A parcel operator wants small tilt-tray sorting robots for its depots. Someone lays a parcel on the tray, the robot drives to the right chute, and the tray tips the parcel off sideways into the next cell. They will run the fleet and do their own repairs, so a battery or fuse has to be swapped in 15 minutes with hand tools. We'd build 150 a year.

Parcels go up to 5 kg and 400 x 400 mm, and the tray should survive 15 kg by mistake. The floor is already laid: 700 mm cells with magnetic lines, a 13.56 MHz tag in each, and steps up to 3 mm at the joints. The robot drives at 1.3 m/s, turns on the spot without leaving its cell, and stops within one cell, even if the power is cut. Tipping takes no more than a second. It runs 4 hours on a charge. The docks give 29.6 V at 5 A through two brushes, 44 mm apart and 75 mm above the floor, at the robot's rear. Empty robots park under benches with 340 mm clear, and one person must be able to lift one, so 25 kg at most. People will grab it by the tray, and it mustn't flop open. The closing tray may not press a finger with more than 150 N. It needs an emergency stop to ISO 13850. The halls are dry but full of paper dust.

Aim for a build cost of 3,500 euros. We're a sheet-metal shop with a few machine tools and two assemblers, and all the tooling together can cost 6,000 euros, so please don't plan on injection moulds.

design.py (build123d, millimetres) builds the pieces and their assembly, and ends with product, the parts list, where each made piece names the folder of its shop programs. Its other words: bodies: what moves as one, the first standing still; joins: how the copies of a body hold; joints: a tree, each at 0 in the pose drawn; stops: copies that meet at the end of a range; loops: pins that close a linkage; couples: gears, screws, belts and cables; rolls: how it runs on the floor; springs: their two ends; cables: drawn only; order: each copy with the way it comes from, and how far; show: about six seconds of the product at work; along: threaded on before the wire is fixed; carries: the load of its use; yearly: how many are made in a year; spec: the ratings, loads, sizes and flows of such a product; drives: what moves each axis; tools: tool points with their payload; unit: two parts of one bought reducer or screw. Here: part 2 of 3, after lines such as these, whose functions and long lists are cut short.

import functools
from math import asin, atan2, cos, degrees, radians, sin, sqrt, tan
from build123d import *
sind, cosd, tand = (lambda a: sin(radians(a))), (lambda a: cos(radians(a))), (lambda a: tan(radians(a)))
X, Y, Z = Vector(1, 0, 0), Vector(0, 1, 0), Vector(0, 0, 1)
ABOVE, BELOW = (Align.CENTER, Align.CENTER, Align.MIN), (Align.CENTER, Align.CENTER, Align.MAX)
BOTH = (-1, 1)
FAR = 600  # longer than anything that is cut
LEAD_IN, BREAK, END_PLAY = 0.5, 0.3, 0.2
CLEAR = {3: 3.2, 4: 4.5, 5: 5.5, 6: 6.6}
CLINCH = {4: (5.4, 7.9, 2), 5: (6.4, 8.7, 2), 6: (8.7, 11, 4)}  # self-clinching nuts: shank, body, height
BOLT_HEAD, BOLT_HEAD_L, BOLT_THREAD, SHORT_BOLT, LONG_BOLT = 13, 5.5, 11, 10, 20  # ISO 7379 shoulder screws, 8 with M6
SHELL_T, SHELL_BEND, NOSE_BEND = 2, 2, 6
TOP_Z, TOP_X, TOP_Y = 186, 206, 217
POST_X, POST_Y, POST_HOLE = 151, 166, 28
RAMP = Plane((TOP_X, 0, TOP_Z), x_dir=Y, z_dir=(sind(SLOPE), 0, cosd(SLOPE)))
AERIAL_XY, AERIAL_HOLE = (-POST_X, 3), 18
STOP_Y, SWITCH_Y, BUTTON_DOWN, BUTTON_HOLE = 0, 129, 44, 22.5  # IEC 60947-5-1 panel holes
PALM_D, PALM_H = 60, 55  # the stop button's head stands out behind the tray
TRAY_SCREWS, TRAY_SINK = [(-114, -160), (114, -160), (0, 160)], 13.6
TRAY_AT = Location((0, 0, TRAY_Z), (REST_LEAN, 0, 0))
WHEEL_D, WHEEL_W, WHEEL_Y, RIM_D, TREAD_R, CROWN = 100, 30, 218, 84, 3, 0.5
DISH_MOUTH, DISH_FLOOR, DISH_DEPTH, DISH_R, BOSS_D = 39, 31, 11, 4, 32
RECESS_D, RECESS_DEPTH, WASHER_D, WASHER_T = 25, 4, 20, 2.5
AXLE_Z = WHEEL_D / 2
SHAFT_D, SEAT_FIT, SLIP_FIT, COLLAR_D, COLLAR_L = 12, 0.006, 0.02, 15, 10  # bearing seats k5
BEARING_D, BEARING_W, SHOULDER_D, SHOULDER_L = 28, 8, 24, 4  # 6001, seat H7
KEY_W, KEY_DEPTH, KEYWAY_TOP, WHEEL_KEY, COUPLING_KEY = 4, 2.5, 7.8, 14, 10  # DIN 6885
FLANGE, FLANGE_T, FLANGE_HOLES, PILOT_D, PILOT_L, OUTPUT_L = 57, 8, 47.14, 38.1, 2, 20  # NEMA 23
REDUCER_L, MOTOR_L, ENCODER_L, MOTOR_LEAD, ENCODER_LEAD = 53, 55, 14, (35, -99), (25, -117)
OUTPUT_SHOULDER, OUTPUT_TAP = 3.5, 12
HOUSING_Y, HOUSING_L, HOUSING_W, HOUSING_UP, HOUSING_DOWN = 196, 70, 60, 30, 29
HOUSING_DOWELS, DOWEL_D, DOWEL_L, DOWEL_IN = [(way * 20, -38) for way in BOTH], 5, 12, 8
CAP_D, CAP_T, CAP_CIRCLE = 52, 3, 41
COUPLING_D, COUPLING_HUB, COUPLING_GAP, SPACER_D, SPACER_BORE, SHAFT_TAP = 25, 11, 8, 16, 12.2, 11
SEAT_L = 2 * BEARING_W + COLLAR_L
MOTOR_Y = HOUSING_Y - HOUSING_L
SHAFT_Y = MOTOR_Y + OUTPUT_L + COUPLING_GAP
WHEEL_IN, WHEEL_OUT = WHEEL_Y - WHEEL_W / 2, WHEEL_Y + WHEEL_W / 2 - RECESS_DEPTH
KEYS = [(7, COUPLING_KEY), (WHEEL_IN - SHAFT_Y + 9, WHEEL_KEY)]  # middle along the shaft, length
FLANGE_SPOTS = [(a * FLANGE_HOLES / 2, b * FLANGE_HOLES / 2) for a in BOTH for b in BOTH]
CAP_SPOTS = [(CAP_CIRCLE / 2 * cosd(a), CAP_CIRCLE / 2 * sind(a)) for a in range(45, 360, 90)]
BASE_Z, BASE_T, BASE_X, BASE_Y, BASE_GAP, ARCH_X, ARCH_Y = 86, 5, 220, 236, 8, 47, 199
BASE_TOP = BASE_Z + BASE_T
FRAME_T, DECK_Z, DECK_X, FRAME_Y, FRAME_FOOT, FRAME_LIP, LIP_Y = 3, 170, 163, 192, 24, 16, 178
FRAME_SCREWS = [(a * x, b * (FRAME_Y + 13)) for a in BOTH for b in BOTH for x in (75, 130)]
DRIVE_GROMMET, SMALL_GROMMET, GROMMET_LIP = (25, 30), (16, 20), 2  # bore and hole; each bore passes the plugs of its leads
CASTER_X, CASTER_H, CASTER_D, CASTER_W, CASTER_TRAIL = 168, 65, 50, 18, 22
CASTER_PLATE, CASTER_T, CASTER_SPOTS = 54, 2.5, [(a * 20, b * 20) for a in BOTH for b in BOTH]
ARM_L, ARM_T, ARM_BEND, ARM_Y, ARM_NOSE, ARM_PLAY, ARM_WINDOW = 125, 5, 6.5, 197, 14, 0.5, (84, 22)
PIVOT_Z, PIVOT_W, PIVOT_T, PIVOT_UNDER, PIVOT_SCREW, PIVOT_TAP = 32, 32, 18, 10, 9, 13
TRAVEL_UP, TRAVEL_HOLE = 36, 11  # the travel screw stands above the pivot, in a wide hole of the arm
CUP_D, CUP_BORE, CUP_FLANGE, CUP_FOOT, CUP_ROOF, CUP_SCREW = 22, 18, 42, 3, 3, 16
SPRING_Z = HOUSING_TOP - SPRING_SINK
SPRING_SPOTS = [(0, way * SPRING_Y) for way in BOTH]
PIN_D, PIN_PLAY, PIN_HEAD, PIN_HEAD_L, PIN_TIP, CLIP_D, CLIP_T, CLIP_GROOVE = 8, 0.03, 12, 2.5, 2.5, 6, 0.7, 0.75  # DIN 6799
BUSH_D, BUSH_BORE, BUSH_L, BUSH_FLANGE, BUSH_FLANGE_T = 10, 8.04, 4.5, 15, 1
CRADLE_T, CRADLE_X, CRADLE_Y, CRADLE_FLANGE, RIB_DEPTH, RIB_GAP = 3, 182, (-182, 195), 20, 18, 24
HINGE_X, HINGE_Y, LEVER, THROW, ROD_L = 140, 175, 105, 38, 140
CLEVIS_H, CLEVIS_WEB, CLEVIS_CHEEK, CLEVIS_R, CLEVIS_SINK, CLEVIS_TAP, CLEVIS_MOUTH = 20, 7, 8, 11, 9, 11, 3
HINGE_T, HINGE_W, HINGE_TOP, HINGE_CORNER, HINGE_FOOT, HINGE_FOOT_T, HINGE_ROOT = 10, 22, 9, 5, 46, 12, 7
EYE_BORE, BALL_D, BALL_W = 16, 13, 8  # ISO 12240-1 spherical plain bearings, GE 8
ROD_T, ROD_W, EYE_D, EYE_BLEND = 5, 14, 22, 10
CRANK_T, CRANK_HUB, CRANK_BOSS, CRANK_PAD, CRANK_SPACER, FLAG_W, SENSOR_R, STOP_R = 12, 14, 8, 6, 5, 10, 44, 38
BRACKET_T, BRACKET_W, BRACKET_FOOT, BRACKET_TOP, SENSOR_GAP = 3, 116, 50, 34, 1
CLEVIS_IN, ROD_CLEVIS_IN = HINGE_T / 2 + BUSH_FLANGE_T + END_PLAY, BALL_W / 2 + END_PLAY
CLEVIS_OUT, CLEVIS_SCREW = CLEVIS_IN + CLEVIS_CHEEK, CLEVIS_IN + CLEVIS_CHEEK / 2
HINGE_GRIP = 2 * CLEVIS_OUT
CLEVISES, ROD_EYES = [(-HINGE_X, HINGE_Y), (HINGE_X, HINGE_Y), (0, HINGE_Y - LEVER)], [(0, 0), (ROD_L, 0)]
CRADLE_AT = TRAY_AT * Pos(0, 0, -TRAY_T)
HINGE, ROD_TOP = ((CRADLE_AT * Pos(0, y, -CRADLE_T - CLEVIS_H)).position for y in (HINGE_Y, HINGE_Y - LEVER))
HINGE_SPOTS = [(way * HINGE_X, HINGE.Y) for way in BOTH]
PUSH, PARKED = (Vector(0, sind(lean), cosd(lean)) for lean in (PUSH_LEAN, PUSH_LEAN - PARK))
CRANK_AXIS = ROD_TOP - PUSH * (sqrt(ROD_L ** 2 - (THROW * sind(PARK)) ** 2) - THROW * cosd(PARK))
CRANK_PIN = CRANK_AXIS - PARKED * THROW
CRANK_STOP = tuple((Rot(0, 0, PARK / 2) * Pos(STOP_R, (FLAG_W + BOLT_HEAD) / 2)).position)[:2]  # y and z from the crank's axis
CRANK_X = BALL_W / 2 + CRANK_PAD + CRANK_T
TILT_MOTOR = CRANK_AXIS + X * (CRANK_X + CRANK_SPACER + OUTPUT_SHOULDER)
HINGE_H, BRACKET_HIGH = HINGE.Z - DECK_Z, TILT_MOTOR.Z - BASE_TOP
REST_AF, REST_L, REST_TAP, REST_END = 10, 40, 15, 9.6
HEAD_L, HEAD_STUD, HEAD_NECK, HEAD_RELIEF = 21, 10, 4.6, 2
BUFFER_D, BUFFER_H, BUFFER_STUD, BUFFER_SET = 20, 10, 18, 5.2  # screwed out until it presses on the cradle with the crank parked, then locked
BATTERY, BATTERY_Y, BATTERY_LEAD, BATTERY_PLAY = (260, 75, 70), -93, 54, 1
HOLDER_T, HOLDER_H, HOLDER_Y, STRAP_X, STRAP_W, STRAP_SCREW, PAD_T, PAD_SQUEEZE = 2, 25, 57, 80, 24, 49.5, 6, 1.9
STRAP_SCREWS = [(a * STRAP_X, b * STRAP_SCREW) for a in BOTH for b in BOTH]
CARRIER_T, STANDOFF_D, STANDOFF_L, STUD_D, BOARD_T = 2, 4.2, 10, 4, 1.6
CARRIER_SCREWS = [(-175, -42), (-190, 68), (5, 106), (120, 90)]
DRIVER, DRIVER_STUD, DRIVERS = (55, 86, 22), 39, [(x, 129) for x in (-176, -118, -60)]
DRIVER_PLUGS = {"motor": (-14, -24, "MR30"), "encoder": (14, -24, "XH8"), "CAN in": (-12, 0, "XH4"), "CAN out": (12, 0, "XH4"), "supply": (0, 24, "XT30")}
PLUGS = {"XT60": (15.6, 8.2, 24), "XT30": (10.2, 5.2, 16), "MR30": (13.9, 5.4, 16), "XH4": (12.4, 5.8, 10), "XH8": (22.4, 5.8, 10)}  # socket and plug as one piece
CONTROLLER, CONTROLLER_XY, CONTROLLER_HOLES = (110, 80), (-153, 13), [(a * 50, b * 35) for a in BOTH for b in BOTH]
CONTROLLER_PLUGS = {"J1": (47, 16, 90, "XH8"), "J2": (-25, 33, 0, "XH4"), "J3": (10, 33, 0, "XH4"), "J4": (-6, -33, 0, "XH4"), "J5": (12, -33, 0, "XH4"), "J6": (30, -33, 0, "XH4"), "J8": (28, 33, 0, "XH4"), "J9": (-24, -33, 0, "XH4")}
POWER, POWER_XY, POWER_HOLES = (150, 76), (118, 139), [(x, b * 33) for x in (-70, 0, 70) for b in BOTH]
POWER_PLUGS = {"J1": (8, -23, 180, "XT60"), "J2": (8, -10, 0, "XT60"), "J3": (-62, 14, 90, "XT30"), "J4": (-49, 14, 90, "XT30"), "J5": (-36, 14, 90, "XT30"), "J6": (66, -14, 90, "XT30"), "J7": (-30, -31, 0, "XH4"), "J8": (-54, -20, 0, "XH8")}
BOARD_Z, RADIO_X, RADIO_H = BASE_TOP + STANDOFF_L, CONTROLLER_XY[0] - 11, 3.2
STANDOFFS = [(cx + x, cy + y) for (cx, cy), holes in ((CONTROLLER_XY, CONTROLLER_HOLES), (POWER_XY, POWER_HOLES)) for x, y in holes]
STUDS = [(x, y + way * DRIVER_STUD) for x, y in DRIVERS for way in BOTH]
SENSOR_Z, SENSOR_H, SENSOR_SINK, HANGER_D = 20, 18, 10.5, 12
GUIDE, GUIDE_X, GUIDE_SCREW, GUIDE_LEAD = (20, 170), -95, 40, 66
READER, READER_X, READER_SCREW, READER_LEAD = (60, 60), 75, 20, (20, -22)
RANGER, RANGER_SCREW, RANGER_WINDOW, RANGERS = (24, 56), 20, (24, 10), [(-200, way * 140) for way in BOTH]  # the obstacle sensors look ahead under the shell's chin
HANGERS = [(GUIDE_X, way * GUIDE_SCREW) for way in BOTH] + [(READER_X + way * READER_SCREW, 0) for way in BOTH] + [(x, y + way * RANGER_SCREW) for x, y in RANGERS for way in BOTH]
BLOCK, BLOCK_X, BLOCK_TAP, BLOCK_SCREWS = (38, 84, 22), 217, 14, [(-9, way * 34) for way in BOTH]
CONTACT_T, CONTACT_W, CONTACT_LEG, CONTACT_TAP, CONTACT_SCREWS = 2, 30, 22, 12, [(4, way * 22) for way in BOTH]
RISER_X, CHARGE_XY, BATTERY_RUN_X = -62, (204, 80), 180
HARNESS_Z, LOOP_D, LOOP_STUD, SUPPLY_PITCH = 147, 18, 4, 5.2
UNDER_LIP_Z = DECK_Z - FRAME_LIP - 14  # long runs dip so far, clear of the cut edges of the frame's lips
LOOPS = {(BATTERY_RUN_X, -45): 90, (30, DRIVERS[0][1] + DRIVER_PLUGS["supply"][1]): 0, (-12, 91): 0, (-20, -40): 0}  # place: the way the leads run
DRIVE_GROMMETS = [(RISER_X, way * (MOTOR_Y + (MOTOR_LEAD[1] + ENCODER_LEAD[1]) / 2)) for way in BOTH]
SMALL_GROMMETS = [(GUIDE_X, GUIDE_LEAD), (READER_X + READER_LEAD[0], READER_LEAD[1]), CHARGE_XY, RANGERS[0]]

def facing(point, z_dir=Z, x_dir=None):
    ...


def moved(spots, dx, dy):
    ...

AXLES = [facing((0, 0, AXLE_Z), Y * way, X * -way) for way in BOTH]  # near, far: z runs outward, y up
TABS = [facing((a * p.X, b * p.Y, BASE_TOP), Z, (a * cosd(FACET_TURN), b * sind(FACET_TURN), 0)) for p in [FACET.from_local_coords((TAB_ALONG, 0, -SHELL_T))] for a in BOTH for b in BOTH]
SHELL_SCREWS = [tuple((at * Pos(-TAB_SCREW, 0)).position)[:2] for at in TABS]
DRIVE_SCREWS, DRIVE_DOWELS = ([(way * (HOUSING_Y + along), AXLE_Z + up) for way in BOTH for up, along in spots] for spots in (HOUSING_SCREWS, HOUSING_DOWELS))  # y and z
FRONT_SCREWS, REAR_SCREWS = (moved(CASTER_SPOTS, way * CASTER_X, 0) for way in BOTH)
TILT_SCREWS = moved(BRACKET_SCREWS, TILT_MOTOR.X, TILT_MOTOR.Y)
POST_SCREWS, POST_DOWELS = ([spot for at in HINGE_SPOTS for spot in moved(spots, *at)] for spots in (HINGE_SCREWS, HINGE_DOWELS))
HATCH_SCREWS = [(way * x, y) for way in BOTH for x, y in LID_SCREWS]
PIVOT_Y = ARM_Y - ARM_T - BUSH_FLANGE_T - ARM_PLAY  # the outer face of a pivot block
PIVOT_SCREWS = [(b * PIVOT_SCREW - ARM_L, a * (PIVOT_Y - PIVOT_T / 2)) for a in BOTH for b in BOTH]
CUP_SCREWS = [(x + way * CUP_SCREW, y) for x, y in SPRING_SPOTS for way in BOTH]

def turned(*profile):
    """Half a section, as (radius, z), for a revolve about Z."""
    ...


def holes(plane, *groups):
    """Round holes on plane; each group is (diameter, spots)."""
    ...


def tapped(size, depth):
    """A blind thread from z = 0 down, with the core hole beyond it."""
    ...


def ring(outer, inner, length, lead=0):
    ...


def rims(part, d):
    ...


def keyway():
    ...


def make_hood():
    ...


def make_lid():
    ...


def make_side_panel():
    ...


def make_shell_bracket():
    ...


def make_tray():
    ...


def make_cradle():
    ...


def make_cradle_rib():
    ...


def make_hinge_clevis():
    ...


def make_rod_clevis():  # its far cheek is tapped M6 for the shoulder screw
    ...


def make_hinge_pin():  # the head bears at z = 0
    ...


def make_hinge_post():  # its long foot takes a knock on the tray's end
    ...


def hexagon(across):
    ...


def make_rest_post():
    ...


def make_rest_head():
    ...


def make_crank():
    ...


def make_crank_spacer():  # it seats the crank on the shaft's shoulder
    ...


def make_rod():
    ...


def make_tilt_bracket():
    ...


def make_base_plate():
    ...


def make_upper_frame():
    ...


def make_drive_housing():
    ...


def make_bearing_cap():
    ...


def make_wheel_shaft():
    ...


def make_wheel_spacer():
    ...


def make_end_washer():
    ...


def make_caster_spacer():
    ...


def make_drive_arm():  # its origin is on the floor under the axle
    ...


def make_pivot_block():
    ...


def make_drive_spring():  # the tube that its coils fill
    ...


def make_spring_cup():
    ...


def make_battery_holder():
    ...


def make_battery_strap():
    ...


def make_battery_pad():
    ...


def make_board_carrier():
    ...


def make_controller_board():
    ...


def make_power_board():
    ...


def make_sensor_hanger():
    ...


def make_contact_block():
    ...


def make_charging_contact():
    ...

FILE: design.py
# Bought: fasteners

@functools.cache
def screw(standard, d, length):
    across, high = {"ISO4762": {4: (7, 4), 5: (8.5, 5), 6: (10, 6), 8: (13, 8)}, "ISO7380": {4: (7.6, 2.2), 5: (9.5, 2.75), 6: (10.5, 3.3)}, "ISO7045": {3: (5.6, 2.4)},
                    "ISO10642": {d: (2.24 * d, 0)}, "ISO4026": {d: (d, 0)}}[standard][d]
    r, big = d / 2, across / 2
    head = {"ISO4762": [(r, 0), (big, 0), (big, 0.9 * high), (big - 0.1 * high, high)], "ISO10642": [(r, r - big), (big, 0)], "ISO4026": [(r, 0)]}.get(standard, [(r, 0), (big, 0), (big, 0.15 * high), (0.8 * big, 0.6 * high), (0.42 * big, high)])
    with BuildPart() as p:
        revolve(turned((0, -length), (r - 0.5, -length), (r, 0.5 - length), *head, (0, high)), Axis.Z)
        extrude(hexagon(d * (0.78 if standard == "ISO4762" else 0.55)).moved(Pos(0, 0, high)), -0.42 * d, mode=Mode.SUBTRACT)
    return p.part


@functools.cache
def shoulder_screw(length):
    r, tip = (PIN_D - PIN_PLAY) / 2, -length - BOLT_THREAD
    with BuildPart() as p:
        revolve(turned((0, tip), (2.5, tip), (3, tip + 0.5), (3, -length), (r, -length), (r, 0), (BOLT_HEAD / 2, 0), (BOLT_HEAD / 2, BOLT_HEAD_L - 0.5), (BOLT_HEAD / 2 - 0.5, BOLT_HEAD_L), (0, BOLT_HEAD_L)), Axis.Z)
        extrude(hexagon(4).moved(Pos(0, 0, BOLT_HEAD_L)), -3.3, mode=Mode.SUBTRACT)
    return p.part


@functools.cache
def nut(d, across, high):
    with BuildPart() as p:
        extrude(hexagon(across), high)
        Hole(d / 2)
    return p.part


@functools.cache
def clinch_nut(d):
    shank, body, high = CLINCH[d]
    with BuildPart() as p:
        revolve(turned((d / 2, -0.9), (shank / 2, -0.9), (shank / 2, 0), (body / 2, 0), (body / 2, high), (d / 2, high)), Axis.Z)
    return p.part


@functools.cache
def key(length):
    with BuildPart() as p:
        with BuildSketch():
            SlotOverall(length, KEY_W)
        extrude(amount=KEY_W)
    return p.part


def make_clip():
    with BuildPart() as p:
        with BuildSketch():
            Circle(CLIP_D)
            Circle(CLIP_D / 2, mode=Mode.SUBTRACT)
            Rectangle(2 * CLIP_D, 0.85 * CLIP_D, align=(Align.MIN, Align.CENTER), mode=Mode.SUBTRACT)
        extrude(amount=CLIP_T)
    return p.part


# Bought: the drive wheel

def make_wheel_hub():
    half = WHEEL_W / 2
    with BuildPart() as p:
        revolve(turned((SHAFT_D / 2, -half), (RIM_D / 2, -half), (RIM_D / 2, half), (RECESS_D / 2, half), (RECESS_D / 2, half - RECESS_DEPTH), (SHAFT_D / 2, half - RECESS_DEPTH)), Axis.Z)
        chamfer(rims(p, SHAFT_D), LEAD_IN)
        with BuildSketch(Plane.XZ) as dish:
            Polygon((BOSS_D / 2, half), (BOSS_D / 2, half - DISH_DEPTH), (DISH_FLOOR, half - DISH_DEPTH), (DISH_MOUTH, half), align=None)
            fillet(dish.vertices().group_by(Axis.Y)[0], DISH_R)
            mirror(about=Plane.XZ)  # the inner dish
        revolve(axis=Axis.Z, mode=Mode.SUBTRACT)
        extrude(keyway(), half, both=True, mode=Mode.SUBTRACT)
    return p.part


def make_tyre():
    half, shoulder = WHEEL_W / 2, WHEEL_D / 2 - CROWN
    with BuildPart() as p:
        with BuildSketch(Plane.XZ) as s:
            with BuildLine():
                Polyline((shoulder, -half), (RIM_D / 2, -half), (RIM_D / 2, half), (shoulder, half))
                ThreePointArc((shoulder, half), (WHEEL_D / 2, 0), (shoulder, -half))
            make_face()
            fillet(s.vertices().group_by(Axis.X)[-1], TREAD_R)
        revolve(axis=Axis.Z)
    return p.part


# Bought: drives and running gear

def make_reducer():  # its planet gears and bearings are not drawn
    with BuildPart() as p:
        with BuildSketch():
            RectangleRounded(FLANGE, FLANGE, 4)
        extrude(amount=-FLANGE_T)
        Cylinder(26, REDUCER_L, align=BELOW)
        with Locations((0, 0, -REDUCER_L)):
            Cylinder(FLANGE / 2, FLANGE_T, align=ABOVE)
        Cylinder(PILOT_D / 2, PILOT_L, align=ABOVE)
        revolve(turned((0, PILOT_L), (6.02, PILOT_L), (6.02, -14), (22, -14), (22, -28.1), (17, -28.1), (17, -43), (4.1, -43), (4.1, -REDUCER_L), (0, -REDUCER_L)), Axis.Z, mode=Mode.SUBTRACT)
        extrude(holes(Plane.XY, (CLEAR[5], FLANGE_SPOTS)), -FLANGE_T, mode=Mode.SUBTRACT)
    return p.part


def make_reducer_output():
    r = (SHAFT_D - SLIP_FIT) / 2
    with BuildPart() as p:
        revolve(turned((0, OUTPUT_L), (r - LEAD_IN, OUTPUT_L), (r, OUTPUT_L - LEAD_IN), (r, OUTPUT_SHOULDER), (COLLAR_D / 2, OUTPUT_SHOULDER), (COLLAR_D / 2, PILOT_L + END_PLAY), (r, PILOT_L + END_PLAY),
                       (r, -14.1), (21, -14.1), (21, -28), (6.5, -28), (6.5, -20), (0, -20)), Axis.Z)
        with Locations(facing((SHAFT_D / 2 - KEY_DEPTH, 0, OUTPUT_L - 7), X, Z)):
            add(key(COUPLING_KEY))
        with Locations((0, 0, OUTPUT_L)):
            add(tapped(5, OUTPUT_TAP), mode=Mode.SUBTRACT)
    return p.part


def make_motor():
    back = -REDUCER_L - MOTOR_L
    with BuildPart() as p:
        revolve(turned((4.02, -REDUCER_L), (FLANGE / 2 - 1, -REDUCER_L), (FLANGE / 2, -REDUCER_L - 1), (FLANGE / 2, back + 2), (FLANGE / 2 - 2, back), (4.02, back), (4.02, back + 7.9), (13.5, back + 7.9),
                       (13.5, -REDUCER_L - 7.9), (4.02, -REDUCER_L - 7.9)), Axis.Z)
        with Locations(facing((MOTOR_LEAD[0], 0, MOTOR_LEAD[1]), X)):
            Cylinder(5.5, 9, align=BELOW)
    return p.part


def make_rotor():
    back, disc = -REDUCER_L - MOTOR_L, -REDUCER_L - MOTOR_L - 6
    with BuildPart() as p:
        revolve(turned((0, -20.5), (6, -20.5), (6, -41), (4, -41), (4, -REDUCER_L - 8), (13, -REDUCER_L - 8), (13, back + 8), (4, back + 8), (4, disc), (14, disc), (14, disc - 1), (0, disc - 1)), Axis.Z)
    return p.part


def make_encoder():
    with BuildPart() as p:
        with Locations((0, 0, -REDUCER_L - MOTOR_L)):
            Cylinder(20, ENCODER_L, align=BELOW)
            fillet(p.edges().sort_by(Axis.Z)[0], 2)
            Cylinder(17, ENCODER_L - 2, align=BELOW, mode=Mode.SUBTRACT)
        with Locations(facing((ENCODER_LEAD[0], 0, ENCODER_LEAD[1]), X)):
            Cylinder(3, 6, align=BELOW)
    return p.part


def jaws(inner, turns, angle):
    with BuildSketch() as s:
        for turn in turns:
            Polygon((0, 0), *[(COUPLING_D * cosd(turn + way * angle / 2), COUPLING_D * sind(turn + way * angle / 2)) for way in BOTH], align=None)
        Circle(COUPLING_D / 2, mode=Mode.INTERSECT)
        if inner:
            Circle(inner, mode=Mode.SUBTRACT)
    return s.sketch


def coupling_hub(turn):
    with BuildPart() as p:
        Cylinder(COUPLING_D / 2, COUPLING_HUB, align=BELOW)
        extrude(jaws(8.2, (turn, turn + 180), 50), COUPLING_GAP - 0.5)
        Hole(SHAFT_D / 2)
        extrude(keyway(), -COUPLING_HUB, mode=Mode.SUBTRACT)
        with Locations(Rot(0, 0, 135) * Pos(0, 0, -COUPLING_HUB)):
            Box(COUPLING_D, 0.8, COUPLING_HUB, align=(Align.MIN, Align.CENTER, Align.MIN), mode=Mode.SUBTRACT)  # the clamp's slit; the screw across it is not drawn
    return p.part


def make_spider():
    with BuildPart() as p:
        extrude(jaws(0, range(45, 360, 90), 40), COUPLING_GAP)
        Cylinder(8, COUPLING_GAP, align=ABOVE)
    return p.part


def make_caster_plate():
    with BuildPart() as p:
        with BuildSketch():
            RectangleRounded(CASTER_PLATE, CASTER_PLATE, 5)
        extrude(amount=-CASTER_T)
        revolve(turned((0, 0), (19, 0), (19, -8), (5, -8), (5, -13.1), (9, -13.1), (9, -15), (0, -15)), Axis.Z)
        extrude(holes(Plane.XY, (CLEAR[5], CASTER_SPOTS)), -CASTER_T, mode=Mode.SUBTRACT)
    return p.part


def make_caster_fork():
    axle, inside = (CASTER_TRAIL, CASTER_D / 2 - CASTER_H), CASTER_W / 2 + 1.5
    with BuildPart() as p:
        with BuildSketch(Plane.XZ):
            Polygon((-13, -10), (axle[0] - 5, axle[1] - 4), (axle[0] + 6, axle[1] + 2), (13, -10), align=None)
            with Locations(axle):
                Circle(7)
        extrude(amount=inside + 2, both=True)
        Box(FAR, 2 * inside, FAR, mode=Mode.SUBTRACT)
        revolve(turned((5.05, -8.05), (19, -8.05), (19, -13), (5.05, -13)), Axis.Z)
        with Locations(facing((axle[0], 0, axle[1]), Y)):
            Cylinder(3, 2 * inside + 8)
            with Locations([(0, 0, way * (inside - 0.7)) for way in BOTH]):
                Cylinder(5, 1.4)
    return p.part


def make_caster_wheel():
    with BuildPart() as p:
        Cylinder(CASTER_D / 2, CASTER_W)
        fillet(p.edges().filter_by(GeomType.CIRCLE), 4)
        Hole(3.03)
    return p.part


def make_bush():
    with BuildPart() as p:
        revolve(turned((BUSH_BORE / 2, -BUSH_L), (BUSH_D / 2 - 0.3, -BUSH_L), (BUSH_D / 2, 0.5 - BUSH_L), (BUSH_D / 2, 0), (BUSH_FLANGE / 2, 0), (BUSH_FLANGE / 2, BUSH_FLANGE_T), (BUSH_BORE / 2, BUSH_FLANGE_T)), Axis.Z)
    return p.part


def make_rod_bearing_ring():
    with BuildPart() as p:
        Cylinder(EYE_BORE / 2, ROD_T)
        chamfer(p.edges().filter_by(GeomType.CIRCLE), BREAK)
        Sphere(BALL_D / 2 + 0.03, mode=Mode.SUBTRACT)
    return p.part


def make_rod_bearing_ball():
    with BuildPart() as p:
        Sphere(BALL_D / 2)
        Box(20, 20, BALL_W, mode=Mode.INTERSECT)
        Hole(PIN_D / 2)
    return p.part


def make_buffer():
    with BuildPart() as p:
        Cylinder(BUFFER_D / 2, BUFFER_H, align=ABOVE)
        fillet(p.edges().sort_by(Axis.Z)[-1], 3)
        Cylinder(3, BUFFER_STUD, align=BELOW)
    return p.part


# Bought: electrics

@functools.cache
def connector(kind):
    """A keyed socket with its plug; the pins lie along x."""
    long, wide, high = PLUGS[kind]
    with BuildPart() as p:
        Box(long, wide, 0.6 * high, align=ABOVE)
        Box(long - 1.6, wide - 1.4, high, align=ABOVE)
        chamfer(p.edges().filter_by(Axis.Z).group_by(Axis.X)[0], 0.8)
    return p.part


def make_driver():
    with BuildPart() as p:
        Box(DRIVER[0], DRIVER[1], 3, align=ABOVE)
        Box(DRIVER[0], 2 * DRIVER_STUD - 14, DRIVER[2], align=ABOVE)
        fillet(p.edges().filter_by(Axis.Y).group_by(Axis.Z)[-1], 2)
        for x, y, kind in DRIVER_PLUGS.values():
            with Locations((x, y, DRIVER[2] + 10 - PLUGS[kind][2])):
                add(connector(kind))
        extrude(holes(Plane.XY, (CLEAR[4], [(0, way * DRIVER_STUD) for way in BOTH])), 3, mode=Mode.SUBTRACT)
    return p.part


def make_battery():
    with BuildPart() as p:
        Box(*BATTERY, align=ABOVE)
        fillet(p.edges(), 3)
        with Locations(facing((BATTERY[0] / 2, 0, BATTERY_LEAD), X)):
            Cylinder(6, 8, align=ABOVE)
    return p.part


def floor_sensor(size, screws, lead):
    with BuildPart() as p:
        Box(*size, SENSOR_H, align=ABOVE)
        fillet(p.edges().filter_by(Axis.Z), 3)
        with Locations((*lead, SENSOR_H)):
            Cylinder(4, 6, align=ABOVE)
        with Locations([facing((x, y, 0), -Z) for x, y in screws]):
            CounterBoreHole(CLEAR[4] / 2, 4, SENSOR_SINK)
    return p.part


def make_obstacle_sensor():
    with BuildPart() as p:
        add(floor_sensor(RANGER, [(0, way * RANGER_SCREW) for way in BOTH], (0, 0)))
        with BuildSketch(Plane.YZ.offset(-RANGER[0] / 2)):
            with Locations((0, SENSOR_H / 2)):
                SlotOverall(*RANGER_WINDOW)
        extrude(amount=1, mode=Mode.SUBTRACT)
    return p.part


def make_proximity_switch():
    with BuildPart() as p:
        Cylinder(4, 36, align=BELOW)
        with Locations(facing((0, 0, -32), X)):
            Cylinder(3, 9, align=ABOVE)
    return p.part


def panel_switch(head):
    """The body of a 22 mm panel switch under its head."""
    with BuildPart() as p:
        revolve(turned((0, -42), (9, -42), (10, -41), (10, -14), (11, -14), (11, 0), (15, 0), (15, 4), (13, 7), (0, 7)), Axis.Z)
        add(head)
    return p.part


def make_stop_button():
    with BuildPart() as head:
        revolve(turned((0, 6), (13, 6), (13, PALM_H - 22), (PALM_D / 2, PALM_H - 16), (PALM_D / 2, PALM_H), (0, PALM_H)), Axis.Z)
        fillet(head.edges().sort_by(Axis.Z)[-1], 10)
    return panel_switch(head.part)


def make_main_switch():
    with BuildPart() as head:
        Cylinder(11, 11, align=ABOVE)
        Box(7, 28, 22, align=ABOVE)
        fillet(head.edges().filter_by(Axis.Y).group_by(Axis.Z)[-1], 2)
        split(bisect_by=Plane.XY.offset(6))
    return panel_switch(head.part)


def make_aerial():
    with BuildPart() as p:
        revolve(turned((0, -9), (4, -9), (4, 0), (6.5, 0), (6.5, 12), (4.5, 44), (0, 44)), Axis.Z)
        fillet(p.edges().sort_by(Axis.Z)[-1], 3)
    return p.part


@functools.cache
def grommet(size):
    bore, hole = size[0] / 2, size[1] / 2
    with BuildPart() as p:
        revolve(turned((bore, -2), (hole - 0.3, -2), (hole + 0.7, -0.5), (hole + 0.7, 0), (hole, 0), (hole, BASE_T), (hole + GROMMET_LIP, BASE_T), (hole + 1, BASE_T + 1.5), (bore, BASE_T + 1.5)), Axis.Z)
    return p.part


def make_cable_loop():
    high = HARNESS_Z - BASE_TOP
    with BuildPart() as p:
        revolve(turned((0, -LOOP_STUD), (2, -LOOP_STUD), (2, 0), (5, 0), (5, 3), (2.5, 6), (2.5, high - LOOP_D / 2 - 0.5), (0, high - LOOP_D / 2 - 0.5)), Axis.Z)
        with Locations(facing((0, 0, high), X)):
            Cylinder(LOOP_D / 2 + 1.5, 6)
            Cylinder(LOOP_D / 2, 6, mode=Mode.SUBTRACT)
    return p.part


def make_ring_terminal():
    with BuildPart() as p:
        with BuildSketch():
            Circle(4)
            Rectangle(9, 4, align=(Align.MIN, Align.CENTER))
            Circle(2.15, mode=Mode.SUBTRACT)
        extrude(amount=0.8)
        with Locations(facing((7, 0, 2.3), X)):
            Cylinder(2.2, 8, align=ABOVE)
    return p.part


# Where the copies stand

def at_level(spots, z, way=Z):
    return [facing((x, y, z), way) for x, y in spots]


def on_axles(y, spots=((0, 0),), way=Z):
    return [axle * facing((u, v, y), way, X) for axle in AXLES for u, v in spots]


def plugs(kind):
    """The connectors of that kind: those of the power board, then those of the controller."""
    return [Location((cx + x, cy + y, BOARD_Z + BOARD_T), turn) for (cx, cy), table in ((POWER_XY, POWER_PLUGS), (CONTROLLER_XY, CONTROLLER_PLUGS)) for x, y, turn, k in table.values() if k == kind]


WHEEL_MOTORS = [facing((0, way * MOTOR_Y, AXLE_Z), Y * way, -X) for way in BOTH]
TILT_AT = facing(TILT_MOTOR, -X, Y)
CRANK_AT = facing(CRANK_AXIS + X * CRANK_X, -X, PARKED)
STOP_AT = facing(TILT_MOTOR + (-BRACKET_T, *CRANK_STOP), -X, Y)
ROD_ENDS = [facing(p, X, ROD_TOP - CRANK_PIN) for p in (CRANK_PIN, ROD_TOP)]
CLEVIS_AT = [CRADLE_AT * Pos(x, y, -CRADLE_T - CLEVIS_H) for x, y in CLEVISES]
HINGE_PINS = [at * facing((-way * CLEVIS_OUT, 0, 0), X * way, -Y) for at, way in zip(CLEVIS_AT, BOTH)]
HOUSINGS = [facing((0, way * HOUSING_Y, AXLE_Z), Y * way, Z * -way) for way in BOTH]  # the screwed face looks ahead
PIVOT = Vector(-ARM_L, 0, PIVOT_Z)
CASTERS = [Pos(way * CASTER_X, 0, CASTER_H) for way in BOTH]
CASTER_AXLES = [Vector(way * CASTER_X + CASTER_TRAIL, 0, CASTER_D / 2) for way in BOTH]
RESTS = [(way * POST_X, -POST_Y) for way in BOTH]
BUTTONS = [RAMP.location * Location((y, -BUTTON_DOWN), turn) for y, turn in ((STOP_Y, 0), (SWITCH_Y, 90))]
SWITCHES = [facing((CRANK_X + SENSOR_GAP, TILT_MOTOR.Y + way * SENSOR_R, TILT_MOTOR.Z), -X, Z) for way in BOTH]
CONTACTS = [Pos(BLOCK_X + x, y, BASE_Z - BLOCK[2]) for x, y in CONTACT_SCREWS]
TERMINALS = [at * facing((0, 0, -CONTACT_T), -Z, (-1, 1, 0)) for at in CONTACTS]
BATTERY_AT = Pos(0, BATTERY_Y, BASE_TOP + HOLDER_T)

if __name__ == "__main__":
    side_panel, shell_bracket, cradle_rib, hinge_clevis, hinge_pin, hinge_post = make_side_panel(), make_shell_bracket(), make_cradle_rib(), make_hinge_clevis(), make_hinge_pin(), make_hinge_post()
    rest_post, rest_head, housing, cap, shaft, spacer, washer = make_rest_post(), make_rest_head(), make_drive_housing(), make_bearing_cap(), make_wheel_shaft(), make_wheel_spacer(), make_end_washer()
    hub, tyre, caster_spacer, strap, pad, hanger, contact = make_wheel_hub(), make_tyre(), make_caster_spacer(), make_battery_strap(), make_battery_pad(), make_sensor_hanger(), make_charging_contact()
    reducer, output, motor, rotor, encoder = make_reducer(), make_reducer_output(), make_motor(), make_rotor(), make_encoder()
    motor_hub, shaft_hub, spider = coupling_hub(0), coupling_hub(90), make_spider()

    outer_ring, inner_ring, dowel = ring(BEARING_D, 17.2, BEARING_W, 0.3), ring(17.1, SHAFT_D, BEARING_W), ring(DOWEL_D, 0, DOWEL_L, 0.5)  # balls and seals are not drawn
    plate, fork, caster_wheel, bush, eye, ball, buffer, clip = make_caster_plate(), make_caster_fork(), make_caster_wheel(), make_bush(), make_rod_bearing_ring(), make_rod_bearing_ball(), make_buffer(), make_clip()
    driver, proximity, ranger, terminal, standoff, stud, panel_nut = make_driver(), make_proximity_switch(), make_obstacle_sensor(), make_ring_terminal(), ring(STANDOFF_D, 3, STANDOFF_L), ring(STUD_D, 0, 12), nut(22, 26, 4)
    loop, lid, pivot_block, spring, cup = make_cable_loop(), make_lid(), make_pivot_block(), make_drive_spring(), make_spring_cup()
    bearings = [axle * Pos(0, 0, HOUSING_Y - y) for axle in AXLES for y in (SEAT_L, BEARING_W)]
    keys = [[axle * facing((SHAFT_D / 2 - KEY_DEPTH, 0, SHAFT_Y + middle), X, Z) for axle in AXLES] for middle, _ in KEYS]
    assembly = Compound(children=[
        Pos(0, 0, BASE_Z) * make_base_plate(),  # Base plate-1
        Pos(0, 0, DECK_Z) * make_upper_frame(),  # Upper frame-1
        Location() * make_hood(),  # Hood-1
        *[at * lid for at in (Location((0, 0, TOP_Z + SHELL_T), (0, 180, 0)), Pos(0, 0, TOP_Z))],  # Lid
        *[at * clinch_nut(4) for at in at_level(HATCH_SCREWS, TOP_Z - SHELL_T, -Z)],  # Lid nut
        *[at * screw("ISO7380", 4, 8) for at in at_level(HATCH_SCREWS, TOP_Z + SHELL_T)],  # Lid screw
        *[Rot(0, 0, turn) * side_panel for turn in (180, 0)],  # Side panel
        *[at * shell_bracket for at in TABS],  # Shell bracket
        *[at * clinch_nut(5) for at in at_level(SHELL_SCREWS, BASE_TOP + SHELL_T)],  # Shell nut
        *[at * screw("ISO7380", 5, 10) for at in at_level(SHELL_SCREWS, BASE_Z, -Z)],  # Shell screw
        *[at * clinch_nut(6) for at in at_level(FRAME_SCREWS, BASE_Z, -Z)],  # Frame nut
        *[at * screw("ISO7380", 6, 12) for at in at_level(FRAME_SCREWS, BASE_TOP + FRAME_T)],  # Frame screw
        *[at * clinch_nut(5) for at in at_level(FRONT_SCREWS + REAR_SCREWS, BASE_TOP) + at_level(TILT_SCREWS, BASE_Z, -Z)],  # Base nut
        *[at * grommet(SMALL_GROMMET) for at in at_level(SMALL_GROMMETS, BASE_Z)],  # Grommet
        *[at * grommet(DRIVE_GROMMET) for at in at_level(DRIVE_GROMMETS, BASE_Z)],  # Drive grommet
        *[Location((x, y, BASE_TOP), turn) * loop for (x, y), turn in LOOPS.items()],  # Cable loop
        TRAY_AT * make_tray(),  # Tray-1
        *[TRAY_AT * Pos(x, y, -0.08) * screw("ISO10642", 6, 12) for x, y in TRAY_SCREWS],  # Tray screw
        CRADLE_AT * make_cradle(),  # Cradle-1
        *[CRADLE_AT * facing((0, HINGE_Y - LEVER + way * RIB_GAP, -CRADLE_T - RIB_DEPTH / 2), Y * way, X) * cradle_rib for way in BOTH],  # Cradle rib
        *[CRADLE_AT * at * clinch_nut(6) for at in at_level(TRAY_SCREWS, -CRADLE_T, -Z)],  # Tray nut
        *[at * hinge_clevis for at in CLEVIS_AT[:2]],  # Hinge clevis
        CLEVIS_AT[2] * make_rod_clevis(),  # Rod clevis-1
        *[CRADLE_AT * Pos(x + way * CLEVIS_SCREW, y, -0.02) * screw("ISO10642", 4, 12) for x, y in CLEVISES for way in BOTH],  # Clevis screw
        *[at * hinge_pin for at in HINGE_PINS],  # Hinge pin
        *[at * Pos(0, 0, HINGE_GRIP + END_PLAY) * clip for at in HINGE_PINS],  # Hinge clip
        CLEVIS_AT[2] * facing((ROD_CLEVIS_IN - LONG_BOLT, 0, 0), -X) * shoulder_screw(LONG_BOLT),  # Rod screw-1
        *[at * hinge_post for at in [Pos(x, y, HINGE.Z) for x, y in HINGE_SPOTS]],  # Hinge post
        *[facing(HINGE + X * (way * HINGE_T / 2 - HINGE_X), X * way) * bush for way in BOTH],  # Hinge bush
        facing(HINGE + X * (HINGE_X - HINGE_T / 2), X) * ring(BUSH_D, BUSH_BORE, HINGE_T, 0.2),  # Hinge sleeve-1
        *[at * dowel for at in at_level(POST_DOWELS, DECK_Z + DOWEL_IN, -Z)],  # Hinge dowel
        *[at * screw("ISO4762", 6, 14) for at in at_level(POST_SCREWS, DECK_Z - FRAME_T, -Z)],  # Hinge post screw
        *[Location((x, y, DECK_Z), 10) * rest_post for x, y in RESTS],  # Rest post
        *[Location((x, y, DECK_Z + REST_L), 10) * rest_head for x, y in RESTS],  # Rest head
        *[at * buffer for at in at_level(RESTS, DECK_Z + REST_L + HEAD_L + BUFFER_SET)],  # Buffer
        *[Location((x, y, DECK_Z + REST_L + HEAD_L), 10) * nut(6, 10, 3) for x, y in RESTS],  # Buffer nut
        *[at * screw("ISO4762", 6, 12) for at in at_level(RESTS, DECK_Z - FRAME_T, -Z)],  # Rest screw
        Pos(TILT_MOTOR.X, TILT_MOTOR.Y, BASE_TOP) * make_tilt_bracket(),  # Tilt bracket-1
        *[at * screw("ISO4762", 5, 12) for at in at_level(TILT_SCREWS, BASE_TOP + BRACKET_T)],  # Tilt bracket screw
        *[TILT_AT * at * clinch_nut(5) for at in at_level(FLANGE_SPOTS, BRACKET_T)],  # Tilt motor nut
        *[TILT_AT * at * screw("ISO4762", 5, 14) for at in at_level(FLANGE_SPOTS, -FLANGE_T, -Z)],  # Tilt motor screw
        TILT_AT * reducer,  # Tilt reducer-1
        facing(TILT_MOTOR, -X, PARKED) * output,  # Tilt reducer output-1
        TILT_AT * motor,  # Tilt motor stator-1
        TILT_AT * rotor,  # Tilt motor rotor-1
        TILT_AT * encoder,  # Tilt encoder-1
        CRANK_AT * make_crank(),  # Crank-1
        CRANK_AT * Pos(0, 0, -CRANK_SPACER) * make_crank_spacer(),  # Crank spacer-1
        CRANK_AT * Pos(0, 0, CRANK_T + WASHER_T) * screw("ISO7380", 5, 12),  # Crank end screw-1
        STOP_AT * Pos(0, 0, SHORT_BOLT) * shoulder_screw(SHORT_BOLT),  # Crank stop-1
        STOP_AT * facing((0, 0, -BRACKET_T), -Z, Y) * nut(6, 10, 5.2),  # Crank stop nut-1
        CRANK_AT * facing((SHAFT_D / 2 - KEY_DEPTH + KEY_W + 6, 0, CRANK_T / 2), X) * screw("ISO4026", 5, 6),  # Crank set screw-1
        facing(CRANK_PIN - X * BALL_W / 2, -X) * screw("ISO4762", 8, 20),  # Crank pin-1
        ROD_ENDS[0] * Pos(0, 0, -ROD_T / 2) * make_rod(),  # Rod-1
        *[at * eye for at in ROD_ENDS],  # Rod bearing ring
        *[at * ball for at in ROD_ENDS],  # Rod bearing ball
        *[at * proximity for at in SWITCHES],  # Tilt switch
        *[facing((TILT_MOTOR.X, at.position.Y, TILT_MOTOR.Z), X, Z) * nut(8, 13, 4) for at in SWITCHES],  # Tilt switch nut
        *[at * housing for at in HOUSINGS],  # Drive housing
        *[facing((DOWEL_IN - HOUSING_UP, y, z), -X) * dowel for y, z in DRIVE_DOWELS],  # Dowel
        *[facing((-HOUSING_UP - ARM_T, y, z), -X) * screw("ISO4762", 6, 16) for y, z in DRIVE_SCREWS],  # Housing screw
        *[at * outer_ring for at in bearings],  # Bearing outer ring
        *[at * inner_ring for at in bearings],  # Bearing inner ring
        *[at * cap for at in on_axles(HOUSING_Y)],  # Bearing cap
        *[at * screw("ISO7380", 4, 10) for at in on_axles(HOUSING_Y + CAP_T, CAP_SPOTS)],  # Cap screw
        *[at * shaft for at in on_axles(SHAFT_Y)],  # Wheel shaft
        *[at * key(COUPLING_KEY) for at in keys[0]],  # Coupling key
        *[at * key(WHEEL_KEY) for at in keys[1]],  # Wheel key
        *[at * spacer for at in on_axles(HOUSING_Y)],  # Wheel spacer
        *[at * hub for at in on_axles(WHEEL_Y)],  # Wheel hub
        *[at * tyre for at in on_axles(WHEEL_Y)],  # Tyre
        *[at * washer for at in on_axles(WHEEL_OUT) + [CRANK_AT * Pos(0, 0, CRANK_T)]],  # End washer
        *[at * screw("ISO7380", 5, 12) for at in on_axles(WHEEL_OUT + WASHER_T)],  # Wheel screw
        *[at * shaft_hub for at in on_axles(SHAFT_Y, way=-Z)],  # Coupling shaft hub
        *[at * spider for at in on_axles(SHAFT_Y - COUPLING_GAP)],  # Coupling spider
        *[at * motor_hub for at in on_axles(SHAFT_Y - COUPLING_GAP)],  # Coupling motor hub
        *[at * reducer for at in WHEEL_MOTORS],  # Wheel reducer
        *[at * output for at in on_axles(MOTOR_Y)],  # Wheel reducer output
        *[at * motor for at in WHEEL_MOTORS],  # Wheel motor stator
        *[at * rotor for at in WHEEL_MOTORS],  # Wheel motor rotor
        *[at * encoder for at in WHEEL_MOTORS],  # Wheel encoder
        *[at * screw("ISO4762", 5, 16) for at in on_axles(MOTOR_Y - FLANGE_T, FLANGE_SPOTS, -Z)],  # Wheel motor screw
        *[at * caster_spacer for at in at_level(FRONT_SCREWS + REAR_SCREWS, CASTER_H)],  # Caster spacer
        *[at * plate for at in CASTERS],  # Caster plate
        *[at * fork for at in CASTERS],  # Caster fork
        *[facing(p, Y) * caster_wheel for p in CASTER_AXLES],  # Caster wheel
        *[at * screw("ISO7380", 5, 35) for at in at_level(FRONT_SCREWS + REAR_SCREWS, CASTER_H - CASTER_T, -Z)],  # Caster screw
        Location() * make_drive_arm(),  # Drive arm-1
        *[Pos(PIVOT + Y * way * (PIVOT_Y - PIVOT_T / 2)) * pivot_block for way in BOTH],  # Pivot block
        *[at * screw("ISO4762", 6, 16) for at in at_level(PIVOT_SCREWS, BASE_TOP)],  # Pivot block screw
        *[facing(PIVOT + Y * way * (ARM_Y - ARM_T), Y * -way) * bush for way in BOTH],  # Pivot bush
        *[facing(PIVOT + Y * way * (PIVOT_Y + SHORT_BOLT), Y * way) * shoulder_screw(SHORT_BOLT) for way in BOTH],  # Pivot screw
        *[facing(PIVOT + Y * way * (PIVOT_Y + SHORT_BOLT) + Z * TRAVEL_UP, Y * way) * shoulder_screw(SHORT_BOLT) for way in BOTH],  # Travel screw
        *[at * spring for at in at_level(SPRING_SPOTS, SPRING_Z)],  # Drive spring
        *[Pos(x, y, BASE_TOP) * cup for x, y in SPRING_SPOTS],  # Spring cup
        *[at * screw("ISO4762", 4, 8) for at in at_level(CUP_SCREWS, BASE_TOP + CUP_FOOT)],  # Cup screw
        Pos(0, BATTERY_Y, BASE_TOP) * make_battery_holder(),  # Battery holder-1
        BATTERY_AT * make_battery(),  # Battery-1
        *[BATTERY_AT * Pos(way * STRAP_X, 0) * strap for way in BOTH],  # Battery strap
        *[BATTERY_AT * Pos(way * STRAP_X, 0, BATTERY[2] - PAD_SQUEEZE) * pad for way in BOTH],  # Battery pad
        *[BATTERY_AT * at * screw("ISO4762", 4, 10) for at in at_level(STRAP_SCREWS, HOLDER_T)],  # Strap screw
        Pos(0, 0, BASE_TOP) * make_board_carrier(),  # Board carrier-1
        *[at * screw("ISO4762", 4, 8) for at in at_level(CARRIER_SCREWS, BASE_TOP + CARRIER_T)],  # Carrier screw
        *[at * standoff for at in at_level(STANDOFFS, BASE_TOP)],  # Standoff
        *[at * stud for at in at_level(STUDS, BASE_TOP)],  # Driver stud
        *[Pos(x, y, BASE_TOP + CARRIER_T) * driver for x, y in DRIVERS],  # Motor driver
        *[at * nut(4, 7, 3.2) for at in at_level(STUDS, BASE_TOP + CARRIER_T + 3)],  # Driver nut
        Pos(*CONTROLLER_XY, BOARD_Z) * make_controller_board(),  # Controller board-1
        Pos(*POWER_XY, BOARD_Z) * make_power_board(),  # Power board-1
        *[at * screw("ISO7045", 3, 6) for at in at_level(STANDOFFS, BOARD_Z + BOARD_T)],  # Board screw
        *[at * connector("XT60") for at in plugs("XT60")],  # XT60 connector
        *[at * connector("XT30") for at in plugs("XT30")],  # XT30 connector
        *[at * connector("XH4") for at in plugs("XH4")],  # XH4 connector
        *[at * connector("XH8") for at in plugs("XH8")],  # XH8 connector
        Pos(GUIDE_X, 0, SENSOR_Z) * floor_sensor(GUIDE, [(0, way * GUIDE_SCREW) for way in BOTH], (0, GUIDE_LEAD)),  # Guide sensor-1
        Pos(READER_X, 0, SENSOR_Z) * floor_sensor(READER, [(way * READER_SCREW, 0) for way in BOTH], READER_LEAD),  # Tag reader-1
        *[Pos(x, y, SENSOR_Z) * ranger for x, y in RANGERS],  # Obstacle sensor
        *[at * hanger for at in at_level(HANGERS, SENSOR_Z + SENSOR_H)],  # Sensor hanger
        *[at * screw("ISO4762", 4, 60) for at in at_level(HANGERS, SENSOR_Z + SENSOR_SINK, -Z)],  # Sensor screw
        Pos(BLOCK_X, 0, BASE_Z) * make_contact_block(),  # Contact block-1
        *[at * screw("ISO4762", 5, 16) for at in at_level(moved(BLOCK_SCREWS, BLOCK_X, 0), BASE_TOP)],  # Contact block screw
        *[at * contact for at in CONTACTS],  # Charging contact
        *[at * terminal for at in TERMINALS],  # Ring terminal
        *[at * Pos(0, 0, 0.8) * ring(9, 4.3, 0.5) for at in TERMINALS],  # Contact washer
        *[at * Pos(0, 0, 1.3) * screw("ISO4762", 4, 12) for at in TERMINALS],  # Contact screw
        BUTTONS[0] * make_stop_button(),  # Stop button-1
        BUTTONS[1] * make_main_switch(),  # Main switch-1
        *[at * facing((0, 0, -SHELL_T), -Z) * panel_nut for at in BUTTONS],  # Panel nut
        Pos(*AERIAL_XY, DECK_Z) * make_aerial(),  # Aerial-1
        facing((*AERIAL_XY, DECK_Z - FRAME_T), -Z) * nut(8, 13, 4),  # Aerial nut-1
    ])

# The product

def each(name, last, first=1):
    return [f"{name}-{k}" for k in range(first, last + 1)]


def made(folder, material, finish, **more):
    return {"folder": folder, "material": material, "finish": finish, **more}


def bought(name, material, finish, grams, **more):
    return {"bought": name, "material": material, "finish": finish, "grams": grams, **more}


def thread(male, d, pitch, start, end):
    return {"male": male, "d": d, "pitch": pitch, "from": [0, 0, start], "to": [0, 0, end]}


def bracket_thread(d, pitch, y, z):
    """A tapped hole through the tilt bracket's upright, at y and z from the crank's axis."""
    return {"male": False, "d": d, "pitch": pitch, "from": [-BRACKET_T, y, BRACKET_HIGH + z], "to": [0, y, BRACKET_HIGH + z]}


def paired(firsts, seconds, how):
    """Joins each of firsts to its share of seconds."""
    return [[a, seconds[k * len(seconds) // len(firsts)], how] for k, a in enumerate(firsts)]


def hinge(name, on, moves, at, axis, **more):
    return {"name": name, "type": "hinge", "on": on, "moves": moves, "at": at, "axis": axis, **more}


def put(copies, way=None, travel=30, **more):
    return {"put": [copies] if isinstance(copies, str) else copies, **({"from": way, "travel": travel} if way is not None else {}), **more}


def group(name, *steps):
    return {"group": name, "steps": list(steps)}


def cable(d, finish, *corners):
    """A lead that runs straight from corner to corner, with bends of 3.4 diameters; what lies at the drive units moves with their arm."""
    body = lambda p: "drive arm" if p.Z < BASE_Z and RISER_X - 1 < p.X < 0 else "chassis"
    points = [Vector(p) for p in corners]
    ways = [(b - a).normalized() for a, b in zip(points, points[1:])]
    through = [(points[0], ways[0])]
    for p, a, b in zip(points[1:], ways, ways[1:]):
        half, r = a.get_angle(b) / 2, 3.4 * d
        through += [(p - a * r * tand(half), a), (p + (b - a).normalized() * r * (1 / cosd(half) - 1), (a + b).normalized()), (p + b * r * tand(half), b)]
    through.append((points[-1], ways[-1]))
    return {"d": d, "finish": finish, "through": [[body(p), p, way] for k, (p, way) in enumerate(through) if not k or (p - through[k - 1][0]).length > 0.5]}


def socket(centre, table, name):
    x, y, _, kind = table[name]
    return Vector(centre[0] + x, centre[1] + y, BOARD_Z + BOARD_T + PLUGS[kind][2])


def on_driver(k, name):
    return Vector(DRIVERS[k][0] + DRIVER_PLUGS[name][0], DRIVERS[k][1] + DRIVER_PLUGS[name][1], BASE_TOP + CARRIER_T + DRIVER[2] + 10)


def lifted(p, z):
    return Vector(p.X, p.Y, z)


def arch(start, z, end, *by):
    """The corners of a lead that rises from start to the height z, passes the places by, and comes down on end."""
    return [start, lifted(start, z), *[(x, y, z) for x, y in by], lifted(end, z), end]


def wheel_lead(k, lead, z, plug):
    start = (WHEEL_MOTORS[k] * Pos(lead[0], 0, lead[1])).position
    return [start, *arch(Vector(RISER_X, start.Y, AXLE_Z), z, on_driver(k, plug))]


def tilt_lead(lead, y, z, plug):
    start, end = (TILT_AT * Pos(lead[0], 0, lead[1])).position, on_driver(2, plug)
    return [start, (start.X, y, start.Z), (60, y, z), (24, y, z), (-12, y - 10.5, z), lifted(end, z), end]


def charge_lead(k, x, way):
    start, riser = (TERMINALS[k] * Pos(15, 0, 2.3)).position, Vector(CHARGE_XY[0] + 2 * way, CHARGE_XY[1], 0)
    return [start, (x, start.Y + start.X - x, start.Z), *arch(lifted(riser, start.Z), 133 + 2 * way, power("J6") + Y * 2.5 * way)]


def battery_lead():
    start, end = (BATTERY_AT * Pos(BATTERY[0] / 2 + 8, 0, BATTERY_LEAD)).position, power("J1")
    return [start, (BATTERY_RUN_X, start.Y, start.Z), (BATTERY_RUN_X, 60, UNDER_LIP_Z), lifted(end, HARNESS_Z + 10), end]


def near_supply_lead():
    end = on_driver(0, "supply")
    return [*arch(power("J5"), HARNESS_Z + SUPPLY_PITCH, on_driver(1, "supply"))[:-1], lifted(end, UNDER_LIP_Z), end]


def switch_lead(k, straight, *corners):
    return [(BUTTONS[k] * Pos(10 + out, 0, -36)).position for out in (0, straight)] + list(corners)


def sensor_top(spot):
    return Vector(*spot, SENSOR_Z + SENSOR_H + 6)


power, control = functools.partial(socket, POWER_XY, POWER_PLUGS), functools.partial(socket, CONTROLLER_XY, CONTROLLER_PLUGS)
SHEET, BAR, STEEL, STAINLESS, FREE_STEEL, ACETAL = "aluminium 5052-H32", "aluminium 6061-T6", "mild steel S235", "stainless steel 303", "free-cutting steel 11SMnPb30", "acetal (POM)"
YELLOW, GREY, BLACK = "#f2c81e paint", "#2b2c2e paint", "black rubber"  # both paints are powder coats, and the yellow one is coarsely textured
WHEEL_UNIT = "brushless motor 24 V 60 W with planetary gearbox 12:1 and encoder"
TILT_UNIT = WHEEL_UNIT.replace("12:1", "50:1")
WHEEL, SHOULDER_SCREW = "drive wheel 100 x 30, polyurethane 85 Shore A on aluminium, bore 12 H7 with keyway", "shoulder screw ISO 7379 8 x {}, M6"
CASTER, ROD_BEARING, COUPLING = "swivel castor 50 mm, 65 high, 40 kg, plate 54 x 54", "spherical plain bearing GE 8 C, 8 x 16 x 8", "jaw coupling 25 x 30, 5 Nm, "
STANDARD = {
    "CLINCH M4": ["Lid nut"], "CLINCH M5": ["Shell nut", "Base nut", "Tilt motor nut"], "CLINCH M6": ["Frame nut", "Tray nut"], "STANDOFF M3x10": ["Standoff"], "STUD M4x12": ["Driver stud"],
    "ISO4762 M4x8": ["Cup screw", "Carrier screw"], "ISO4762 M4x10": ["Strap screw"], "ISO4762 M4x12": ["Contact screw"], "ISO4762 M4x60": ["Sensor screw"],
    "ISO4762 M5x12": ["Tilt bracket screw"], "ISO4762 M5x14": ["Tilt motor screw"], "ISO4762 M5x16": ["Wheel motor screw", "Contact block screw"],
    "ISO4762 M6x12": ["Rest screw"], "ISO4762 M6x14": ["Hinge post screw"], "ISO4762 M6x16": ["Housing screw", "Pivot block screw"], "ISO4762 M8x20": ["Crank pin"],
    "ISO7380 M4x8": ["Lid screw"], "ISO7380 M4x10": ["Cap screw"], "ISO7380 M5x10": ["Shell screw"], "ISO7380 M5x12": ["Wheel screw", "Crank end screw"], "ISO7380 M5x35": ["Caster screw"], "ISO7380 M6x12": ["Frame screw"],
    "ISO10642 M4x12": ["Clevis screw"], "ISO7045 M3x6": ["Board screw"], "ISO4026 M5x6": ["Crank set screw"], "ISO2338 5x12": ["Dowel", "Hinge dowel"], "DIN6799 6": ["Hinge clip"],
    "DIN137 M4": ["Contact washer"], "ISO4032 M4": ["Driver nut"], "ISO4035 M6": ["Buffer nut"], "ISO4035 M8x1": ["Tilt switch nut", "Aerial nut"], "ISO4032 M6": ["Crank stop nut"], "BEARING 6001": ["Bearing outer ring", "Bearing inner ring"],
}
GEARMOTOR = {"reducer": ("steel", "steel", 480), "reducer output": ("steel", "steel", 170), "motor stator": ("steel", "black paint", 460), "motor rotor": ("steel", "steel", 150), "encoder": ("ABS", "black plastic", 30)}
SIDES = ("near", "far")


def gearmotor(kind, k):
    return [f"{kind} {part}-{k}" for part in GEARMOTOR]


def caster(k):
    return [f"Caster {part}-{k}" for part in ("plate", "fork", "wheel")]


def bearing(k):
    return [f"Bearing outer ring-{k}", f"Bearing inner ring-{k}"]


def drive_unit(k):
    """Builds the near (1) or the far (2) drive unit."""
    out, keyed = Y * BOTH[k - 1], X * -BOTH[k - 1]
    return group(f"drive {k}",
                 put(f"Drive housing-{k}"), put(each("Dowel", 2 * k, 2 * k - 1), -X, 15),
                 group(f"shaft {k}", put(f"Wheel shaft-{k}"), put(bearing(2 * k - 1), -out, 30), put(bearing(2 * k), out, 50), put(f"Coupling key-{k}", keyed, 10)), put(f"@shaft {k}", out, 50),
                 put(f"Bearing cap-{k}", out, 40), put(each("Cap screw", 4 * k, 4 * k - 3), out, 15),
                 put(f"Coupling shaft hub-{k}", -out, 45), put(f"Coupling spider-{k}", -out, 35),
                 group(f"gearmotor {k}", put(gearmotor("Wheel", k)), put(f"Coupling motor hub-{k}", out, 20)), put(f"@gearmotor {k}", -out, 35),
                 put(each("Wheel motor screw", 4 * k, 4 * k - 3), -out, 20),
                 put(f"Wheel spacer-{k}", out, 40), put(f"Wheel key-{k}", keyed, 10),
                 put([f"Wheel hub-{k}", f"Tyre-{k}"], out, 35),
                 put(f"End washer-{k}", out, 10), put(f"Wheel screw-{k}", out, 20))


UP = (TRAY_AT * Pos(Z)).position - TRAY_AT.position
ACROSS = (TRAY_AT * Pos(Y)).position - TRAY_AT.position
POWER_SOCKETS = each("XT60 connector", 2) + each("XT30 connector", 4) + ["XH4 connector-1", "XH8 connector-1"]
CONTROLLER_SOCKETS = each("XH4 connector", 8, 2) + ["XH8 connector-2"]
FORKS = [*each("Hinge clevis", 2), "Rod clevis-1"]
product = {
    "name": "Tilt-tray parcel sorting robot",
    "yearly": 150,
    "pieces": {
        "Hood": made("hood", SHEET, YELLOW), "Side panel": made("side_panel", SHEET, YELLOW), "Shell bracket": made("shell_bracket", SHEET, YELLOW), "Lid": made("lid", SHEET, YELLOW),
        "Tray": made("tray", "ABS", "glossy black plastic"),
        "Cradle": made("cradle", SHEET, "black paint"), "Cradle rib": made("cradle_rib", SHEET, "black paint"),
        "Hinge clevis": made("hinge_clevis", BAR, "aluminium"), "Rod clevis": made("rod_clevis", BAR, "aluminium"),
        "Hinge pin": made("hinge_pin", STAINLESS, "stainless steel"), "Hinge post": made("hinge_post", BAR, "aluminium"),
        "Rest post": made("rest_post", FREE_STEEL, "zinc steel", threads=[thread(False, 6, 1, REST_L, REST_L - REST_TAP), thread(False, 6, 1, 0, REST_TAP)]),
        "Rest head": made("rest_head", FREE_STEEL, "zinc steel", threads=[thread(True, 6, 1, -HEAD_RELIEF, -HEAD_STUD), thread(False, 6, 1, HEAD_L, HEAD_L - REST_TAP)]),
        "Tilt bracket": made("tilt_bracket", STEEL, "zinc steel", threads=[*[bracket_thread(8, 1, way * SENSOR_R, 0) for way in BOTH], bracket_thread(6, 1, *CRANK_STOP)]),
        "Crank": made("crank", "steel C45", "blackened steel"), "Crank spacer": made("crank_spacer", STEEL, "zinc steel"), "Rod": made("rod", STEEL, "zinc steel"),
        "Base plate": made("base_plate", SHEET, GREY), "Upper frame": made("upper_frame", STEEL, GREY),
        "Drive housing": made("drive_housing", BAR, "aluminium"), "Bearing cap": made("bearing_cap", SHEET, "aluminium"),
        "Wheel shaft": made("wheel_shaft", "steel C45", "blackened steel"), "Wheel spacer": made("wheel_spacer", STAINLESS, "stainless steel"), "End washer": made("end_washer", STAINLESS, "stainless steel"),
        "Caster spacer": made("caster_spacer", BAR, "aluminium"), "Drive arm": made("drive_arm", SHEET, "aluminium"), "Pivot block": made("pivot_block", BAR, "aluminium"),
        "Drive spring": made("drive_spring", "stainless steel 304", "stainless steel"), "Spring cup": made("spring_cup", BAR, "aluminium"),
        "Battery holder": made("battery_holder", SHEET, "aluminium"), "Battery strap": made("battery_strap", SHEET, "aluminium"), "Battery pad": made("battery_pad", "foam", "black foam"),
        "Board carrier": made("board_carrier", SHEET, "aluminium"), "Controller board": made("controller_board", "FR4", "green plastic"), "Power board": made("power_board", "FR4", "green plastic"),
        "Sensor hanger": made("sensor_hanger", ACETAL, "white plastic"), "Contact block": made("contact_block", ACETAL, "black plastic"), "Charging contact": made("charging_contact", "copper", "nickel"),
        **{name: {"bought": size} for size, names in STANDARD.items() for name in names},
        "Tray screw": {"bought": "ISO10642 M6x12", "finish": "blackened steel"},
        **{name: bought(SHOULDER_SCREW.format(length), "steel", "blackened steel", grams, threads=[thread(True, 6, 1, -length, -length - BOLT_THREAD)])
           for name, length, grams in (("Pivot screw", SHORT_BOLT, 11), ("Travel screw", SHORT_BOLT, 11), ("Crank stop", SHORT_BOLT, 11), ("Rod screw", LONG_BOLT, 15))},
        **{f"{kind} {part}": bought(unit, *data, **({"threads": [thread(False, 5, 0.8, OUTPUT_L, OUTPUT_L - OUTPUT_TAP)]} if part == "reducer output" else {}))
           for kind, unit in (("Wheel", WHEEL_UNIT), ("Tilt", TILT_UNIT)) for part, data in GEARMOTOR.items()},
        "Wheel hub": bought(WHEEL, "aluminium", "aluminium", 250), "Tyre": bought(WHEEL, "TPU", "#e07a28 plastic", 80),
        "Coupling shaft hub": bought(COUPLING + "clamp hub with keyway, shaft side", "aluminium", "aluminium", 15), "Coupling motor hub": bought(COUPLING + "clamp hub with keyway, motor side", "aluminium", "aluminium", 15),
        "Coupling spider": bought(COUPLING + "spider 92 Shore A", "TPU", "red plastic", 3),
        "Coupling key": bought("parallel key DIN 6885 A 4 x 4 x 10", "steel", "steel", 1.1), "Wheel key": bought("parallel key DIN 6885 A 4 x 4 x 14", "steel", "steel", 1.6),
        "Caster plate": bought(CASTER, "steel", "zinc steel", 80), "Caster fork": bought(CASTER, "steel", "zinc steel", 65), "Caster wheel": bought(CASTER, "PA6", "grey plastic", 38),
        **{name: bought("flanged polymer bush 8 x 10 x 5.5", "PA6", "dark grey plastic", 0.4) for name in ("Hinge bush", "Pivot bush")},
        "Hinge sleeve": bought("polymer sleeve bush 8 x 10 x 10", "PA6", "dark grey plastic", 0.4),  # no flanges: the rear fork floats 1.2 each way, and only the front one locates the cradle
        "Rod bearing ring": bought(ROD_BEARING, "steel", "steel", 3), "Rod bearing ball": bought(ROD_BEARING, "steel", "chrome", 4),

        "Buffer": bought("rubber buffer 20 x 10 with stud M6 x 18", "rubber", BLACK, 11, threads=[thread(True, 6, 1, 0, -BUFFER_STUD)]),
        "Tilt switch": bought("inductive proximity switch M8, 2 mm, NPN, 10 to 30 V, angled plug", "brass", "nickel", 14, threads=[thread(True, 8, 1, 0, -26)]),
        "Battery": bought("LiFePO4 battery 25.6 V 10 Ah 30 A with protection board and thermistor", "ABS", "black plastic", 2500),
        "Motor driver": bought("brushless servo driver 24 V, 5 A, 10 A peak, CAN, with plugs", "aluminium", "black paint", 130),
        "Guide sensor": bought("magnetic guide sensor, 16 elements, 12 V, CAN", "ABS", "black plastic", 110), "Tag reader": bought("RFID tag reader 13.56 MHz, 12 V, CAN", "ABS", "dark grey plastic", 90),
        "Obstacle sensor": bought("time-of-flight obstacle sensor, 60 degree fan, 2 m, 12 V, CAN", "ABS", "black plastic", 30),
        "Stop button": bought("emergency stop palm button 60 mm for a 22 mm hole, pull release, 2 NC, 24 V 3 A", "PA6", "red plastic", 70, threads=[thread(True, 22, 1.5, 0, -14)]),
        "Main switch": bought("rotary battery switch 22 mm, 32 V 30 A", "PA6", "black plastic", 45, threads=[thread(True, 22, 1.5, 0, -14)]),
